**Hand-over note: compressed-air cylinder for a fixture builder**

The customer builds small pressing and clamping stations. They need a short, foot-mounted air cylinder that is powered in both directions. Their present stations have no room for a long one. The load runs on the machine's own guides, and the machine guards the pinch point.

**What it must do**
- Push with at least 4,500 N and pull with at least 4,300 N at 100 psi (6.9 bar), after friction.
- Withstand 150 psi (10.3 bar), the compressor's limit.
- Travel at least 22 mm, in a quarter of a second or less.
- Carry a tool of up to 4 kg without speed throttles.
- Run two shifts, a few strokes a minute, indoors at -10 to 60 °C, on filtered air.
- Let the customer's fitter change every seal with ordinary hand tools.

**What it must fit**
- Four 3/8 in bolts, 88.9 mm apart across the line of push and 122.4 mm along it. They are tightened from above on washers 20.6 mm across.
- A machined plate, without rocking by more than 0.2 mm.
- Two 1/4-18 NPT hose fittings to ASME B1.20.1, both on the same side.
- Tools with a plain 3/4 in clamp bore, 20 mm deep. Some jobs press with the bare rod end.
- A space 200 mm long with the rod out, 155 mm wide and 155 mm high, not counting the hose fittings.
- 4 kg at most, as one person fits it at arm's length.

**Business**
About 500 a year. This is a middle-priced product: it must be sound and repairable, but nobody pays for show.

Our maker is a small fluid-power firm with saws, lathes, machining centres, honing and an assembly bench. Foundries, extruders, sheet-metal shops, moulders, platers, anodisers and stockists of bar, tube, seals and fasteners are all within reach.

## Design

## Force sets the bore

At 6.9 bar I allow 10% for friction. A 3.5 in bore has 6,207 mm² and gives 6,207 × 0.69 × 0.9 = 3,850 N, which is too little. A 4 in bore has 8,107 mm² and gives 5,035 N. A 3/4 in rod takes 3.5% of that area on the return, which leaves 4,860 N of pull.

The structure must carry 10.3 bar: 8,107 × 1.03 = 8,350 N of push and 8,060 N of pull. The stroke is 1 in, 25.4 mm.

## The bolt pattern sets the length

The bolts are 122.4 mm apart and their washers take 10.3 mm each side, so the body can be 101.8 mm long at most. Two caps of 22.9 mm leave 56 mm for the tube.

| Choice | Taken | Rejected, and why |
|---|---|---|
| Bore | 4 in | 3.5 in is too weak. 5 in, with the same margin for tie rods, makes the caps 162 mm wide |
| Piston seal | one O-ring and a wear band, piston rim 11.9 mm thick | Two lip cups in 9.5 mm grooves with three 2 mm lands need 25 mm, so the tube becomes 61 mm |
| Holding the caps | four outside tie rods | Caps screwed to the tube stop at any angle, so feet and ports would not line up |
| Feet | separate bars, screwed on | Cap and foot in one piece start as a block of about 1 litre and end at 0.42 litre |

The tube length follows: 25.4 stroke + 11.9 piston + two 5.5 mm spigots = 48.3 mm. The body is 94 mm over the caps.

## Keeping the caps on

Each 5/16-24 tie rod is tightened to 10 N m. Preload is 10 / (0.2 × 0.00794) = 6,300 N, or 25,200 N for four, three times the rated cap load. The rods stand on a 60.3 mm radius and clear the tube by 0.8 mm. Nuts sit in pockets 21.8 mm wide, which admit a socket, and the rod ends stay 1.6 mm below the cap face.

The tube wall is 4.75 mm. Hoop stress is 1.03 × 50.8 / 4.75 = 11 MPa, so pressure is no concern. The wall also gives the caps a flat ring to bear on, at about 21 MPa under full preload.

## Getting the thrust into the plate

The thrust acts 56.4 mm above the cap's flat. Screws alone would have to hold it by friction, so each cap stands in a channel and bears on a wall 4.8 mm high. Over about 72 mm of width the pressure is 8,350 / (72 × 4.76) = 24 MPa. The rear wall takes the push and the front wall the pull. From the feet, the customer's bolts pass it to the plate by friction. The bolt torque that this and the tipping need must still be worked out.

The screws resist tipping: 8,350 × 56.4 / 82.6 = 5,700 N on two, or 2,850 N each. This lift bends a foot at its bolt holes by 5,700 × 25.7 / (100 × 19.05² / 6) = 24 MPa. At 12 N m each 5/16-18 screw is preloaded to about 7,500 N.

## Starting a piston that rests on metal

A piston flat against a cap would cover the air hole. Each spigot therefore has a recess 82.6 mm across and 1.6 mm deep, fed by a 6.35 mm hole from the port. The piston's 1 mm boss still leaves 0.6 mm there. The rear cap also has a well for the piston nut, with 1.4 mm left beyond the stud.

At the required speed, 0.102 m/s × 8,107 / 31.7 = 26 m/s of air in the hole, which is modest.

## Joining piston and rod

The rod has a shoulder, a pilot and a 1/2-20 stud. The nut is tightened to 50 N m with thread lock, which gives 19,700 N, 2.4 times the rated pull.

The rod goes in from outside, stud first, so its spanner flats never pass the rod seal. A 15° lead-in at the shoulder opens the ring. It also cuts the bearing face to 101 mm², so preload presses the aluminium at 195 MPa. The push adds to this, so there is no room for more torque.

## Materials and processes

At 500 a year, dies don't pay. Sand castings would still need every sealing face machined and could leak through pores. Bar and tube stock suit the quantity.

| Piece | Material | Process | What it asks of the shape |
|---|---|---|---|
| Caps | aluminium 6061-T6 | turned, then milled, anodised | bush seat, rod hole and seal groove cut in one chucking; round pockets |
| Tube | aluminium 6061-T6 | drawn tube turned, bored, honed, hard anodised, polished | honed 0.03 mm over, for the coat |
| Piston | aluminium 6061-T6 | turned, rim hard anodised | rim, bore and grooves in one chucking |
| Feet | aluminium 6061-T6 | milled from flat bar, tumbled, anodised | channel open at both ends |
| Piston rod | steel C45 | chromed bar, ends turned, flats milled | stock diameter kept |
| Tie rods | steel C45 | bright bar faced, threaded, blackened | stock diameter kept |

Mass settles the caps. Each holds about 0.32 litre: 0.86 kg in aluminium, 2.5 kg in steel. Two steel caps alone would break the 4 kg limit.

Bought: an oil-soaked sintered bronze rod bush, a filled PTFE wear band, nitrile O-rings, nuts, washers and foot screws. Moving rings are squeezed by 0.41 mm in 3.53 mm (12%) for low friction, static ones by 21%.

## Order of assembly

1. Press the bush into the front cap. Fit the rod seal and both tube seals.
2. Fit the piston's two O-rings and wear band. Grease the rings, bore and rod.
3. Push the rod through the front cap. Add piston, washer and nut, holding the rod by its flats.
4. Seat the tube on the rear cap, ease in the piston and close the front cap.
5. Fit tie rods, washers and nuts. Stand both cap flats on a surface plate and tighten crosswise with the rod out.
6. Screw on the feet, check them on a plate and test for leaks both ways.

## Check against the brief

- **Push and pull:** met over the 22 mm asked for, 5,035 and 4,860 N with 10% friction. At the stops it is less for an instant: until air gets under the rim, only the recess counts, about 3,700 and 3,500 N before friction. That easily starts a 4 kg tool, but the work itself must be set clear of the stops. The stroke has 25.4 − 22 = 3.4 mm to spare for this, or 1.7 mm at each end.
- **150 psi:** tie rods, tube and feet hold by the figures above, but the grip of the customer's bolts isn't shown yet. A cap, as a plain plate held at the tie rods, sees 1.24 × 1.03 × (60.3 / 22.9)² = 9 MPa. Were it all as thin as the floor of the rear cap's well, it would see 1.24 × 1.03 × (60.3 / 6.9)² = 98 MPa. The floors of the nut pockets see more, as the tie rods pull 5.2 mm outside the tube's bearing face: 6,300 × 5.2 / (19 × 11.4² / 6) = 80 MPa, well under the alloy's guaranteed yield of 240 MPa. The piston and its joint are to be tested. I estimate 253 MPa on its face under rated push, which is past that yield. The bearing face must be widened first, for instance by a hardened ring let into the piston.
- **Travel:** met, 25.4 mm.
- **Quarter-second stroke:** to be tested with the customer's valve and hoses.
- **4 kg tool:** to be tested. The stops are metal on metal. At about 0.6 m/s, tool and ram bring ½ × 4.5 × 0.6² = 0.8 J. A blow of 1 J on the front cap may open the piston joint briefly; thread lock keeps the nut, but repeated opening can fatigue the stud. On the rear cap, the blow adds to the pressure on the piston's face. A smaller air hole to slow the ram, or a soft stop, must be worked out before release. Tools over 5 kg need throttles.
- **Two shifts, -10 to 60 °C:** to be tested. Nitrile suits the range. Aluminium expands more than steel, so cold takes some preload from the tie rods and the piston joint, and heat adds to the pressure on the piston's face. At -10 °C a tie rod loses at most 30 × 0.000012 × 205,000 × 49.5 = 3,650 N, so the four keep 10,600 N against 8,350 N.
- **Seal changes:** met. Nuts, screws and O-rings all come off with hand tools. Refitting takes a torque wrench, fresh thread lock and a flat plate.
- **Bolts:** met, 88.9 × 122.4 mm, with 10.3 mm holes and room for the washers.
- **Rocking within 0.2 mm:** to be tested on every unit.
- **Ports:** met, two 1/4-18 NPT on one side.
- **Tool clamp:** met for size, with 26 mm of rod clear of the bush when retracted. Grip is to be tested: the four flats and their ramps leave a full circle on only 7 mm of a 20 mm clamp. The bare end presses with a solid face 17.4 mm across.
- **Space:** met, 173 × 137 × 139 mm.
- **Mass:** met, about 3.2 kg.
- **Middle price:** not costed.

The short body has a price. With the rod out, band and bush are only 28 mm apart from middle to middle, and the tip stands 61 mm beyond the bush's middle. A side load at the tip is more than doubled at the band, so the load must stay guided. Nothing but air holds the position.

design.py (build123d, millimetres) builds the pieces and their assembly, and ends with product, the parts list, where each made piece names the folder of its shop programs. Its other words: bodies: what moves as one, the first standing still; joins: how the copies of a body hold; joints: a tree, each at 0 in the pose drawn; holds_by: the pair that keeps a setting, or hand, or load; flexible: thin and springy; stops: copies that meet at the end of a range; order: each copy with the way it comes from, and how far; show: about six seconds of the product at work; stands: false if it is held, hung or bolted down; mounted: what a wall, door or bench holds; yearly: how many are made in a year; spec: the ratings, loads, sizes and flows of such a product; tolerances: datums, sizes and fits that matter, by piece.

FILE: design.py
"""Foot-mount double-acting air cylinder: 4 in bore, 1 in stroke, 150 psi, drawn with the rod out."""
from math import pi, radians, tan

from build123d import *

IN = 25.4
EDGE, FINE_EDGE = 0.4, 0.15  # broken edges: outside, and at seals and fits
ON_BASE = (Align.CENTER, Align.CENTER, Align.MIN)
WORK_BAR, RATED_BAR = 6.9, 10.3  # 100 and 150 psi
STOP_JOULES = 1  # the most that the ram brings to a cap: a 5 kg tool at full speed; heavier ones are throttled

# Tube
BORE = 4 * IN
STROKE = 1 * IN  # what the tube leaves beside piston and spigots
TUBE_D, TUBE_L = 4.375 * IN, 1.9 * IN
HONED_D = BORE + 0.03  # 30 um of hard anodising closes it to the bore
LEAD_L, LEAD_H = 2, 0.7  # 19 degree lead-in, wider at its mouth than the O-ring that enters

# O-rings: cord, gland depth, groove width
MOVING_CORD, MOVING_GLAND, MOVING_W = 3.53, 3.12, 4.6  # piston and rod, squeezed under 12% for air
STATIC_CORD, STATIC_GLAND, STATIC_W = 1.78, 1.4, 2.4  # spigots
STUD_CORD, STUD_GLAND, STUD_W = 1.5, 1.18, 2.1  # between rod and piston

# Caps
CAP_D, CAP_T = 5.375 * IN, 0.9 * IN
CAP_FLAT = 2.22 * IN  # axis to the flat that stands in the foot
SPIGOT_D, SPIGOT_L = BORE - 0.04, 5.5  # centres the tube
SPIGOT_ROOT = BORE - 2 * STATIC_GLAND
RECESS_D, RECESS_H = 3.25 * IN, 1.6  # passes the air hole's whole flow behind a seated piston
WELL_D, WELL_H = 1.25 * IN, 21.5  # room for the piston nut in the rear cap
POCKET_W, POCKET_H, POCKET_R = 0.86 * IN, 0.45 * IN, 2  # nut pockets and their rounded mouths
# Ports: 1/4-18 NPT, ASME B1.20.1, cut by the standard 1:16 taper tap, 13.6 across at the mouth.
# The thread is drawn plain, at its major diameter about halfway in
PORT_D, PORT_PITCH, PORT_MOUTH = 0.515 * IN, IN / 18, 9 / 16 * IN
PORT_Z = 0.52 * IN  # from the inner face
PORT_THREAD_L = 12  # brings the taper tap's gauge plane to the mouth
PORT_DRILL, PORT_DEPTH = 7 / 16 * IN, 39
AIR_D, AIR_AT = 0.25 * IN, 34  # from the recess into the port; it limits the ram to 0.6 m/s
AIR_DEPTH = SPIGOT_L + PORT_Z
FRONT_PORT, REAR_PORT = -1, 1  # the caps face each other, so their ports are handed

# Piston rod and its bush
ROD_D = 0.75 * IN  # cylinder rod as sold: ground, hard chromed and polished, +0/-0.001 in
ROD_OUT = 2.05 * IN  # the plain end presses, or takes a tool with a 3/4 in clamp bore
FLATS_AF, FLATS_L = 11 / 16 * IN, 0.4 * IN
TIP_L, TIP_H = 2.5, 0.85  # leads the tip into a tool's clamp bore
ENTRY_L, ENTRY_ANGLE = 1.8, 15  # ISO 3601-2 lead-in at the shoulder; it starts inside the rod seal's hole
ENTRY_H = ENTRY_L * tan(radians(ENTRY_ANGLE))
ENTRY_EDGE_R, ENTRY_BLEND_R = 0.15, 2  # round it into the shoulder and into the shank
RAMP_ANGLE = 15  # the flats run out gently
RAMP_L = (ROD_D - FLATS_AF) / 2 / tan(radians(RAMP_ANGLE))
STUD_D, STUD_PITCH, STUD_L, STUD_CHAMFER = 0.5 * IN, IN / 20, 33, 1  # 1/2-20 UNF
PILOT_HOLE = 17 / 32 * IN  # larger than the thread, which passes clear through the stud seal
PILOT_D, PILOT_L = PILOT_HOLE - 0.03, 11.5  # centres the piston
RELIEF_D, RELIEF_W, RELIEF_R = 10.8, 3.2, 1  # thread relief, rounded against fatigue
UNDERCUT_D = 12  # rounded likewise; it lets the whole shoulder bear on the piston
BUSH_SEAT, BUSH_PROUD = 0.875 * IN, 0.5  # H7 seat for a 3/4 x 7/8 in sleeve
BUSH_D, BUSH_L, BUSH_CHAMFER = BUSH_SEAT + 0.05, 0.75 * IN, 0.3  # press fit
BUSH_BORE = ROD_D + 0.04  # sold oversize for a 3/4 in shaft, as closed by pressing
SEAT_DEPTH = BUSH_L - BUSH_PROUD
ROD_HOLE = ROD_D + 0.25
ROD_GROOVE_D, ROD_GROOVE_Z = ROD_D + 2 * MOVING_GLAND, -2.2

# Piston, measured from the rear face of its rim
PISTON_D, PISTON_T = BORE - 0.24, TUBE_L - 2 * SPIGOT_L - STROKE
BOSS_D, BOSS_H = 2 * IN, 1  # stiffens the middle, on both faces
HUB_T = PISTON_T + 2 * BOSS_H
ROD_L = SPIGOT_L - BOSS_H + CAP_T + ROD_OUT  # from the front boss to the rod's tip
PISTON_ROOT, PISTON_GROOVE_Z = BORE - 2 * MOVING_GLAND, 5.7
BAND_D, BAND_T, BAND_W = BORE - 0.05, IN / 16, IN / 8
BAND_ROOT, BAND_GROOVE_Z, BAND_GROOVE_W = BAND_D - 2 * BAND_T, 1.1, 3.3
STUD_GROOVE_D, STUD_GROOVE_Z = PILOT_D + 2 * STUD_GLAND, 5.5
WASHER_ID, WASHER_D, WASHER_T = 13.5, 27, 2.4  # SAE 1/2 in
PISTON_NUT_AF, PISTON_NUT_H = 0.75 * IN, 9 / 16 * IN  # 50 N m preloads it to 2.4 x the rated pull

# Tie rods
TIE_D, TIE_PITCH, TIE_CHAMFER = 5 / 16 * IN, IN / 24, 0.7  # 5/16-24 UNF
TIE_THREAD_L, TIE_HOLE = 16, 11 / 32 * IN
TIE_R, TIE_COUNT, TIE_START = 2.375 * IN, 4, 45
NUT_AF, NUT_H = 0.5 * IN, 17 / 64 * IN  # ASME B18.2.2; 10 N m preloads the caps to 3 x their rated load
SPLIT_ID, SPLIT_D, SPLIT_T = 8.1, 14.8, 2  # ASME B18.21.1
NUT_SEAT = CAP_T - POCKET_H
TIE_L = TUBE_L + 2 * (NUT_SEAT + SPLIT_T + NUT_H + TIE_PITCH)

# Feet, measured from the inner face of the cap
FOOT_L, FOOT_W, FOOT_H = 4.75 * IN, 2.06 * IN, 0.75 * IN
FLOOR_H, CHANNEL_W = 9 / 16 * IN, CAP_T + 0.3  # the cap bears on the tall wall, and clears the lip
LIP_W, LIP_H = 0.1 * IN, 0.66 * IN
LIP_GAP = 1.5 * IN  # the lip is cut away under the tube
TOE = FOOT_W - LIP_W
MOUNT_D, MOUNT_X, MOUNT_SPAN = 13 / 32 * IN, TOE - 0.5 * IN, 3.5 * IN  # for 3/8 in bolts
SCREW_D, SCREW_PITCH, SCREW_L = 5 / 16 * IN, IN / 18, 0.875 * IN  # 5/16-18 UNC, 12 N m
HEAD_D, HEAD_H, KEY_AF = 11.9, 7.9, 0.25 * IN  # ASME B18.3
SCREW_SPAN, SCREW_HOLE = 1.75 * IN, 11 / 32 * IN
SINK_D, SINK_H = 17 / 32 * IN, 8.5
SCREW_THREAD_L, SCREW_DRILL, SCREW_DEPTH = 22, 6.5, 26  # the tap goes 4 pitches past the screw
AXIS_H = FLOOR_H + CAP_FLAT


def groove(root_d, face_d, z, width):
    """The section of a groove with broken edges that starts at z, to be revolved."""
    root, face = root_d / 2, face_d / 2
    lip = face - FINE_EDGE if face > root else face + FINE_EDGE
    with BuildSketch(Plane.XZ, mode=Mode.PRIVATE) as section:
        Polygon((face, z - FINE_EDGE), (lip, z), (root, z), (root, z + width), (lip, z + width),
                (face, z + width + FINE_EDGE), align=None)
    return section.sketch.face()


def cap_body(port_side):
    """What both caps share. The tube bears on z = 0, and the flat faces -y."""
    with BuildPart() as cap:
        Cylinder(CAP_D / 2, CAP_T, align=ON_BASE)
        chamfer(cap.edges().sort_by(Axis.Z)[0], EDGE)
        # Spigot with its seal groove and air recess
        with Locations((0, 0, -SPIGOT_L)):
            Cylinder(SPIGOT_D / 2, SPIGOT_L, align=ON_BASE)
            chamfer(cap.edges().sort_by(Axis.Z)[0], FINE_EDGE)
            Cylinder(RECESS_D / 2, RECESS_H, align=ON_BASE, mode=Mode.SUBTRACT)
        revolve(groove(SPIGOT_ROOT, SPIGOT_D, -LEAD_L - STATIC_W, STATIC_W), mode=Mode.SUBTRACT)
        # Nut pockets, open to the rim, and tie rod holes
        with BuildSketch(mode=Mode.PRIVATE) as outer_face:
            Circle(CAP_D / 2)
            with PolarLocations(TIE_R + POCKET_W / 2, TIE_COUNT, TIE_START):
                SlotCenterToCenter(POCKET_W, POCKET_W, mode=Mode.SUBTRACT)
            wall_ends = outer_face.edges().filter_by(GeomType.LINE).vertices()
            fillet(wall_ends.sort_by_distance((0, 0, 0))[-2 * TIE_COUNT:], POCKET_R)
        with BuildSketch(Plane.XY.offset(NUT_SEAT)):
            Circle(CAP_D)
            add(outer_face.sketch, mode=Mode.SUBTRACT)
        extrude(amount=POCKET_H, mode=Mode.SUBTRACT)
        chamfer(cap.edges().group_by(Axis.Z)[-1], EDGE)
        with PolarLocations(TIE_R, TIE_COUNT, TIE_START):
            Hole(TIE_HOLE / 2)
        # Flat, tapped for the foot
        flat = Plane((0, -CAP_FLAT, CAP_T / 2), x_dir=(1, 0, 0), z_dir=(0, -1, 0))
        split(bisect_by=flat, keep=Keep.BOTTOM)
        with Locations(flat), GridLocations(SCREW_SPAN, 0, 2, 1):
            CounterBoreHole(SCREW_DRILL / 2, SCREW_D / 2, SCREW_THREAD_L, SCREW_DEPTH)
        # Port and air passage
        with Locations(Plane((port_side * CAP_D / 2, 0, PORT_Z), z_dir=(port_side, 0, 0))):
            CounterSinkHole(PORT_D / 2, PORT_MOUTH / 2, PORT_THREAD_L, 90)
            Hole(PORT_DRILL / 2, PORT_DEPTH)
        with Locations(Plane((port_side * AIR_AT, 0, -SPIGOT_L), z_dir=(0, 0, -1))):
            Hole(AIR_D / 2, AIR_DEPTH)
    return cap.part


def make_front_cap():
    with BuildPart() as cap:
        add(cap_body(FRONT_PORT))
        with Locations((0, 0, CAP_T)):
            CounterSinkHole(BUSH_SEAT / 2, BUSH_SEAT / 2 + EDGE, SEAT_DEPTH, 90)
            Hole(ROD_HOLE / 2)
        revolve(groove(ROD_GROOVE_D, ROD_HOLE, ROD_GROOVE_Z, MOVING_W), mode=Mode.SUBTRACT)
    return cap.part


def make_rear_cap():
    with BuildPart() as cap:
        add(cap_body(REAR_PORT))
        with Locations((0, 0, -SPIGOT_L)):
            Cylinder(WELL_D / 2, WELL_H, align=ON_BASE, mode=Mode.SUBTRACT)
    return cap.part


def make_tube():
    inner, outer, end = HONED_D / 2, TUBE_D / 2, TUBE_L / 2
    with BuildPart() as tube:
        with BuildSketch(Plane.XZ) as wall:
            Polygon((inner, LEAD_L - end), (inner + LEAD_H, -end), (outer, -end),
                    (outer, end), (inner + LEAD_H, end), (inner, end - LEAD_L), align=None)
            chamfer(wall.vertices().group_by(Axis.X)[-1], EDGE)
        revolve()
    return tube.part


def make_piston():
    with BuildPart() as piston:
        Cylinder(PISTON_D / 2, PISTON_T, align=ON_BASE)
        chamfer(piston.edges().filter_by(GeomType.CIRCLE), EDGE)
        with Locations((0, 0, -BOSS_H)):
            Cylinder(BOSS_D / 2, HUB_T, align=ON_BASE)
        Hole(PILOT_HOLE / 2)
        levels = piston.edges().group_by(Axis.Z)
        chamfer(levels[0] + levels[-1], FINE_EDGE)
        revolve(groove(PISTON_ROOT, PISTON_D, PISTON_GROOVE_Z, MOVING_W), mode=Mode.SUBTRACT)
        revolve(groove(BAND_ROOT, PISTON_D, BAND_GROOVE_Z, BAND_GROOVE_W), mode=Mode.SUBTRACT)
        revolve(groove(STUD_GROOVE_D, PILOT_HOLE, STUD_GROOVE_Z, STUD_W), mode=Mode.SUBTRACT)
    return piston.part


def make_piston_rod():
    """The shoulder that bears on the piston is z = 0."""
    stud, pilot, shank, flat = STUD_D / 2, PILOT_D / 2, ROD_D / 2, FLATS_AF / 2
    with BuildPart() as rod:
        with BuildSketch(Plane.XZ) as profile:
            Polygon((0, -STUD_L), (stud - STUD_CHAMFER, -STUD_L), (stud, STUD_CHAMFER - STUD_L),
                    (stud, -PILOT_L - RELIEF_W), (pilot - LEAD_H, -PILOT_L), (pilot, LEAD_L - PILOT_L), (pilot, 0),
                    (shank - ENTRY_H, 0), (shank, ENTRY_L), (shank, ROD_L - TIP_L), (shank - TIP_H, ROD_L),
                    (0, ROD_L), align=None)
            # Rounded edges of the rod seal's lead-in
            fillet(profile.vertices().sort_by_distance((shank - ENTRY_H, 0))[0], ENTRY_EDGE_R)
            fillet(profile.vertices().sort_by_distance((shank, ENTRY_L))[0], ENTRY_BLEND_R)
            # Thread relief and undercut at the shoulder
            with Locations((RELIEF_D / 2 + RELIEF_R, -PILOT_L - RELIEF_W / 2)):
                SlotOverall(RELIEF_W, 2 * RELIEF_R, rotation=90, mode=Mode.SUBTRACT)
            with Locations((UNDERCUT_D / 2 + RELIEF_R, -RELIEF_R)):
                Circle(RELIEF_R, mode=Mode.SUBTRACT)
        revolve()
        # Spanner flats with their ramps
        with BuildSketch(*[Plane.XZ.rotated((0, 0, angle)) for angle in range(0, 360, 90)]):
            Polygon((flat, ROD_L), (flat, ROD_L - FLATS_L), (ROD_D / 2, ROD_L - FLATS_L - RAMP_L),
                    (ROD_D / 2, ROD_L), align=None)
        extrude(amount=shank, both=True, mode=Mode.SUBTRACT)
    return rod.part


def make_tie_rod():
    with BuildPart() as rod:
        Cylinder(TIE_D / 2, TIE_L)
        chamfer(rod.edges().filter_by(GeomType.CIRCLE), TIE_CHAMFER)
    return rod.part


def make_foot():
    with BuildPart() as foot:
        with Locations((TOE - FOOT_W / 2, 0, 0)):
            Box(FOOT_W, FOOT_L, FOOT_H, align=ON_BASE)
        # Channel for the cap, with a low inner lip
        with Locations((CAP_T - CHANNEL_W / 2, 0, FLOOR_H)):
            Box(CHANNEL_W, FOOT_L, FOOT_H, align=ON_BASE, mode=Mode.SUBTRACT)
        with Locations((0, 0, LIP_H)):
            Box(2 * LIP_W, FOOT_L, FOOT_H, align=ON_BASE, mode=Mode.SUBTRACT)
        with Locations((0, 0, FLOOR_H)):
            Box(2 * LIP_W, LIP_GAP, FOOT_H, align=ON_BASE, mode=Mode.SUBTRACT)
        with Locations((MOUNT_X, 0, FOOT_H)), GridLocations(0, MOUNT_SPAN, 1, 2):
            Hole(MOUNT_D / 2)
        with Locations(Pos(CAP_T / 2, 0, 0) * Rot(180, 0, 0)), GridLocations(0, SCREW_SPAN, 1, 2):
            CounterBoreHole(SCREW_HOLE / 2, SINK_D / 2, SINK_H)
    return foot.part


# Bought parts
def make_o_ring(inner_d, cord):
    # At the diameter of its groove, with the cord round and not squeezed
    with BuildPart() as ring:
        Torus((inner_d + cord) / 2, cord / 2)
    return ring.part


def make_ring(inner_d, outer_d, height, gap=0):
    """A washer or band, split on the slant if it has a gap."""
    with BuildPart() as ring:
        Cylinder(outer_d / 2, height, align=ON_BASE)
        Hole(inner_d / 2)
        if gap:
            with Locations((0, outer_d / 2, height / 2)):
                Box(gap, outer_d / 2, 4 * height, rotation=(0, 30, 0), mode=Mode.SUBTRACT)
    return ring.part


def make_rod_bush():
    with BuildPart() as bush:
        add(make_ring(BUSH_BORE, BUSH_D, BUSH_L))
        chamfer(bush.edges().filter_by(GeomType.CIRCLE), BUSH_CHAMFER)
    return bush.part


def make_nut(d, across_flats, height):
    with BuildPart() as nut:
        Cylinder(0.6 * across_flats, height, align=ON_BASE)
        chamfer(nut.edges().filter_by(GeomType.CIRCLE), 0.11 * across_flats)
        with BuildSketch():
            RegularPolygon(across_flats / 2, 6, major_radius=False)
        extrude(amount=height, mode=Mode.INTERSECT)
        Hole(d / 2)
        chamfer(nut.edges(Select.LAST).filter_by(GeomType.CIRCLE), EDGE)
    return nut.part


def make_foot_screw():
    with BuildPart() as screw:
        Cylinder(HEAD_D / 2, HEAD_H, align=ON_BASE)
        with Locations((0, 0, -SCREW_L)):
            Cylinder(SCREW_D / 2, SCREW_L, align=ON_BASE)
        with BuildSketch(Plane.XY.offset(HEAD_H)):
            RegularPolygon(KEY_AF / 2, 6, major_radius=False)
        extrude(amount=-HEAD_H / 2, mode=Mode.SUBTRACT)
    return screw.part


def thread(male, d, pitch, start, end):
    return {"male": male, "d": d, "pitch": pitch, "from": start, "to": end}


def cap_threads(port_side):
    rim, z = port_side * CAP_D / 2, CAP_T / 2
    port = thread(False, PORT_D, PORT_PITCH, [rim, 0, PORT_Z], [rim - port_side * PORT_THREAD_L, 0, PORT_Z])
    return [port] + [thread(False, SCREW_D, SCREW_PITCH, [x, -CAP_FLAT, z], [x, SCREW_THREAD_L - CAP_FLAT, z])
                     for x in (-SCREW_SPAN / 2, SCREW_SPAN / 2)]


def copies(name, first, last):
    return [f"{name}-{n}" for n in range(first, last + 1)]


STOP_X = TUBE_L / 2 - SPIGOT_L
PORT_X = TUBE_L / 2 + PORT_Z

if __name__ == "__main__":
    middle = Pos(0, 0, AXIS_H) * Plane.YZ.location
    ends = [Rot(0, 0, 0), Rot(0, 0, 180)]
    front, rear = caps = [end * middle * Pos(0, 0, TUBE_L / 2) for end in ends]
    feet = [end * Pos(TUBE_L / 2, 0, 0) for end in ends]
    piston = middle * Pos(0, 0, STOP_X - PISTON_T)
    hub = piston * Pos(0, 0, -BOSS_H)
    ties = PolarLocations(TIE_R, TIE_COUNT, TIE_START).locations
    nut_seats = [cap * tie * Pos(0, 0, NUT_SEAT) for cap in caps for tie in ties]
    screw_seats = [place * Pos(CAP_T / 2, y, SINK_H) * Rot(180, 0, 0)
                   for place in feet for y in (-SCREW_SPAN / 2, SCREW_SPAN / 2)]
    foot, tie_rod, screw = make_foot(), make_tie_rod(), make_foot_screw()
    nut = make_nut(TIE_D, NUT_AF, NUT_H)
    piston_nut = make_nut(STUD_D, PISTON_NUT_AF, PISTON_NUT_H)
    lock_washer = make_ring(SPLIT_ID, SPLIT_D, SPLIT_T, gap=0.8)
    wear_band = make_ring(BAND_ROOT, BAND_D, BAND_W, gap=3)
    tube_seal = make_o_ring(SPIGOT_ROOT, STATIC_CORD)
    piston_seal = make_o_ring(PISTON_ROOT, MOVING_CORD)
    rod_seal = make_o_ring(ROD_GROOVE_D - 2 * MOVING_CORD, MOVING_CORD)
    stud_seal = make_o_ring(STUD_GROOVE_D - 2 * STUD_CORD, STUD_CORD)
    assembly = Compound(children=[
        front * make_front_cap(),  # Front cap-1
        rear * make_rear_cap(),  # Rear cap-1
        middle * make_tube(),  # Tube-1
        *[place * foot for place in feet],  # Foot
        *[place * screw for place in screw_seats],  # Foot screw
        *[middle * tie * tie_rod for tie in ties],  # Tie rod
        *[place * lock_washer for place in nut_seats],  # Lock washer
        *[place * Pos(0, 0, SPLIT_T) * nut for place in nut_seats],  # Tie rod nut
        *[cap * Pos(0, 0, -LEAD_L - STATIC_W / 2) * tube_seal for cap in caps],  # Tube seal
        front * Pos(0, 0, CAP_T - SEAT_DEPTH) * make_rod_bush(),  # Rod bush-1
        front * Pos(0, 0, ROD_GROOVE_Z + MOVING_W / 2) * rod_seal,  # Rod seal-1
        piston * make_piston(),  # Piston-1
        hub * Pos(0, 0, HUB_T) * make_piston_rod(),  # Piston rod-1
        piston * Pos(0, 0, PISTON_GROOVE_Z + MOVING_W / 2) * piston_seal,  # Piston seal-1
        piston * Pos(0, 0, BAND_GROOVE_Z + (BAND_GROOVE_W - BAND_W) / 2) * wear_band,  # Wear band-1
        piston * Pos(0, 0, STUD_GROOVE_Z + STUD_W / 2) * stud_seal,  # Stud seal-1
        hub * Pos(0, 0, -WASHER_T) * make_ring(WASHER_ID, WASHER_D, WASHER_T),  # Piston washer-1
        hub * Pos(0, 0, -WASHER_T - PISTON_NUT_H) * piston_nut,  # Piston nut-1
    ])

ALUMINIUM = {"material": "aluminium 6061-T6", "finish": "aluminium"}
STEEL = {"material": "steel C45", "finish": "#6a6862 steel"}
PLATED = {"material": "zinc steel", "finish": "zinc steel"}
NITRILE = {"material": "rubber NBR", "finish": "black rubber"}
AHEAD, BEHIND, BELOW = [1, 0, 0], [-1, 0, 0], [0, 0, -1]
WALL_R = (BORE + TUBE_D) / 4
ON_SPIGOT, ON_FLAT = [0, SPIGOT_D / 2, EDGE - SPIGOT_L], [0, -CAP_FLAT, CAP_T / 2]
CAP_DATUMS = [[0, WALL_R, 0], ON_SPIGOT, ON_FLAT]
CAP_FITS = [{"at": ON_SPIGOT, "size": "h7"}, {"at": ON_FLAT, "place": 0.03},
            {"at": [0, SPIGOT_ROOT / 2, -LEAD_L - STATIC_W / 2], "size": "h8", "ra": 0.8}]
PUSH = WORK_BAR / 10 * pi * BORE**2 / 4
PULL = PUSH * (1 - (ROD_D / BORE) ** 2)
ROD_TIP = [STOP_X + BOSS_H + ROD_L, 0, AXIS_H]

product = {
    "name": "Foot-mount double-acting air cylinder",
    "yearly": 500,
    "pieces": {
        "Front cap": {"folder": "front_cap", **ALUMINIUM, "threads": cap_threads(FRONT_PORT)},
        "Rear cap": {"folder": "rear_cap", **ALUMINIUM, "threads": cap_threads(REAR_PORT)},
        "Tube": {"folder": "tube", **ALUMINIUM},
        "Foot": {"folder": "foot", **ALUMINIUM},
        "Piston": {"folder": "piston", **ALUMINIUM},
        "Piston rod": {"folder": "piston_rod", **STEEL, "threads": [
            thread(True, STUD_D, STUD_PITCH, [0, 0, -STUD_L], [0, 0, -PILOT_L - RELIEF_W])]},
        "Tie rod": {"folder": "tie_rod", **STEEL, "threads": [
            thread(True, TIE_D, TIE_PITCH, [0, 0, s * TIE_L / 2], [0, 0, s * (TIE_L / 2 - TIE_THREAD_L)])
            for s in (1, -1)]},
        "Tie rod nut": {"bought": "hex nut 5/16-24 UNF, grade 5, ASME B18.2.2", **PLATED, "threads": [
            thread(False, TIE_D, TIE_PITCH, [0, 0, 0], [0, 0, NUT_H])]},
        "Lock washer": {"bought": "split lock washer 5/16 in, ASME B18.21.1", **PLATED},
        "Foot screw": {"bought": "socket cap screw 5/16-18 UNC x 7/8 in, ASME B18.3, thread lock", **PLATED, "threads": [
            thread(True, SCREW_D, SCREW_PITCH, [0, 0, 0], [0, 0, -SCREW_L])]},
        "Piston nut": {"bought": "hex thick nut 1/2-20 UNF, grade 5, ASME B18.2.2, thread lock", **PLATED, "threads": [
            thread(False, STUD_D, STUD_PITCH, [0, 0, 0], [0, 0, PISTON_NUT_H])]},
        "Piston washer": {"bought": "flat washer 1/2 in SAE, hardened", **PLATED},
        "Rod bush": {"bought": "sintered bronze bush 3/4 x 7/8 x 3/4 in, SAE 841, oil-soaked",
                     "material": "sintered bronze", "finish": "bronze"},
        "Wear band": {"bought": "split piston wear band 4 x 1/8 x 1/16 in, wall +0/-0.001 in, filled PTFE",
                      "material": "PTFE", "finish": "brown plastic", "flexible": True},
        "Piston seal": {"bought": "O-ring 94.84x3.53, AS568-240, NBR 70, internally lubricated", **NITRILE},
        "Rod seal": {"bought": "O-ring 18.64x3.53, AS568-210, NBR 70, internally lubricated", **NITRILE},
        "Tube seal": {"bought": "O-ring 94.97x1.78, AS568-044, NBR 70", **NITRILE},
        "Stud seal": {"bought": "O-ring 13x1.5, NBR 70", **NITRILE},
    },
    "bodies": {
        "barrel": ["Tube-1"],
        "ram": ["Piston rod-1", "Piston-1", "Piston seal-1", "Wear band-1", "Stud seal-1",
                "Piston washer-1", "Piston nut-1"],
    },
    "joins": [["Rod bush-1", "Front cap-1", "press"]],
    "joints": [{"name": "rod", "type": "turn-slide", "on": "barrel", "moves": "ram", "at": [PORT_X, 0, AXIS_H],
                "axis": AHEAD, "range": [-STROKE, 0], "holds_by": "load"}],  # air holds it, and it turns freely
    "stops": [{"joint": "rod.slide", "at": 0, "between": ["Piston-1", "Front cap-1"]},
              {"joint": "rod.slide", "at": -STROKE, "between": ["Piston-1", "Rear cap-1"]}],
    # Rings and band are stretched or folded into their grooves, and nuts and screws are turned home
    # All rings, the band, the bore and the rod go in with a film of pneumatic cylinder grease
    "order": [
        {"put": ["Rear cap-1"]},
        {"put": ["Tube seal-2"], "from": AHEAD, "travel": 10},
        {"put": ["Tube-1"], "from": AHEAD, "travel": 20},
        {"group": "piston", "steps": [
            {"put": ["Piston-1"]},
            {"put": ["Stud seal-1", "Piston seal-1"], "from": AHEAD, "travel": 15},
            {"put": ["Wear band-1"], "from": BEHIND, "travel": 15}]},
        {"group": "head", "steps": [
            {"put": ["Front cap-1"]},
            {"put": ["Rod bush-1"], "from": AHEAD, "travel": 25},
            {"put": ["Rod seal-1", "Tube seal-1"], "from": BEHIND, "travel": 15},
            # Stud first: the bush centres the rod, the lead-in opens the rod seal, and the flats never pass it
            {"put": ["Piston rod-1"], "from": AHEAD, "travel": 65},
            {"put": ["@piston"], "from": BEHIND, "travel": 35},
            {"put": ["Piston washer-1"], "from": BEHIND, "travel": 20},
            {"put": ["Piston nut-1"], "from": BEHIND, "travel": 20}]},
        {"put": ["@head"], "from": AHEAD, "travel": 50},
        {"put": copies("Tie rod", 1, 4), "from": AHEAD, "travel": 100},
        {"put": copies("Lock washer", 1, 4), "from": AHEAD, "travel": 20},
        {"put": copies("Lock washer", 5, 8), "from": BEHIND, "travel": 20},
        # Tightened crosswise with the rod out and both caps' flats on a surface plate, which levels the feet
        {"put": copies("Tie rod nut", 1, 4), "from": AHEAD, "travel": 20},
        {"put": copies("Tie rod nut", 5, 8), "from": BEHIND, "travel": 20},
        {"put": copies("Foot", 1, 2), "from": BELOW, "travel": 20},
        {"put": copies("Foot screw", 1, 4), "from": BELOW, "travel": 40},
    ],
    "show": [{"move": {"rod.slide": to}, "seconds": 1.5} for to in (-STROKE, 0, -STROKE, 0)],
    "stands": False,
    "mounted": copies("Foot", 1, 2),
    "tolerances": {
        "Front cap": {"datums": CAP_DATUMS, "features": CAP_FITS + [
            {"at": [BUSH_SEAT / 2, 0, CAP_T / 2], "size": "H7", "position": 0.03},
            {"at": [ROD_GROOVE_D / 2, 0, ROD_GROOVE_Z + MOVING_W / 2], "size": "H9", "ra": 0.8}]},
        "Rear cap": {"datums": CAP_DATUMS, "features": CAP_FITS},
        # At their limits, the band has 0.05 of play and stands 0.04 above the anodised rim
        "Piston": {"datums": [[BOSS_D / 4, 0, PISTON_T + BOSS_H], [PILOT_HOLE / 2, 0, 0]], "features": [
            *[{"at": [PILOT_HOLE / 2, 0, z], "size": "H7"} for z in (0, PISTON_T)],
            {"at": [PISTON_D / 2, 0, PISTON_GROOVE_Z - EDGE], "size": "h7", "position": 0.025},
            {"at": [BAND_ROOT / 2, 0, BAND_GROOVE_Z + BAND_W / 2], "size": "h7", "position": 0.025},
            {"at": [PISTON_ROOT / 2, 0, PISTON_GROOVE_Z + MOVING_W / 2], "size": "h8", "ra": 0.8},
            {"at": [STUD_GROOVE_D / 2, 0, STUD_GROOVE_Z + STUD_W / 2], "size": "H9", "ra": 0.8}]},
        "Piston rod": {"datums": [[(PILOT_D + ROD_D) / 4, 0, 0], [ROD_D / 2, 0, ROD_L / 2]], "features": [
            {"at": [ROD_D / 2, 0, ROD_L / 2], "size": [-0.025, 0], "ra": 0.2},
            {"at": [PILOT_D / 2, 0, -PILOT_L / 2], "size": "h7", "position": 0.025, "ra": 0.8}]},
        "Tube": {"datums": [[WALL_R, 0, -TUBE_L / 2], [HONED_D / 2, 0, 0]],
                 "features": [{"at": [HONED_D / 2, 0, 0], "size": "H8", "ra": 0.4},
                              {"at": [WALL_R, 0, TUBE_L / 2], "place": 0.05}]},
        "Foot": {"datums": [[MOUNT_X, 0, 0], [CAP_T, 0, LIP_H], [MOUNT_X, FOOT_L / 2, FOOT_H / 2]],
                 "features": [{"at": [CAP_T / 2, 0, FLOOR_H], "place": 0.03}]},
    },
    "spec": {
        "size": [TOE + TUBE_L + CAP_T + ROD_OUT, CAP_D, AXIS_H + CAP_D / 2],
        "grams": 3200,
        "celsius": [-20, 80],
        "stop_joules": STOP_JOULES,
        "mates": [["Front cap-1", "1/4 NPT"], ["Rear cap-1", "1/4 NPT"],
                  ["Foot-1", f"holes {MOUNT_SPAN:g}"], ["Foot-2", f"holes {MOUNT_SPAN:g}"],
                  ["Piston rod-1", "plain shaft 3/4 in"]],
        "work": [{"drive": "rod.slide", "by": "fluid", "out": "rod.slide", "travel": STROKE,
                  "newtons": 0.9 * PUSH, "rated": PUSH}],
        "loads": [{"in": "Tube-1", "bar": RATED_BAR},
                  {"on": "Piston rod-1", "newtons": PUSH * RATED_BAR / WORK_BAR, "way": BEHIND, "at": ROD_TIP},
                  {"on": "Piston rod-1", "newtons": PULL * RATED_BAR / WORK_BAR, "way": AHEAD, "at": ROD_TIP}],
        # Each passage runs from its port to its own side of the piston, and feeds and vents in turn
        "flows": [{"of": "air", "bar": RATED_BAR, "bore": 6, "in": [s * PORT_X, 3 - CAP_D / 2, AXIS_H],
                   "out": [s * (STOP_X + RECESS_H), -AIR_AT, AXIS_H]} for s in (1, -1)],
    },
}
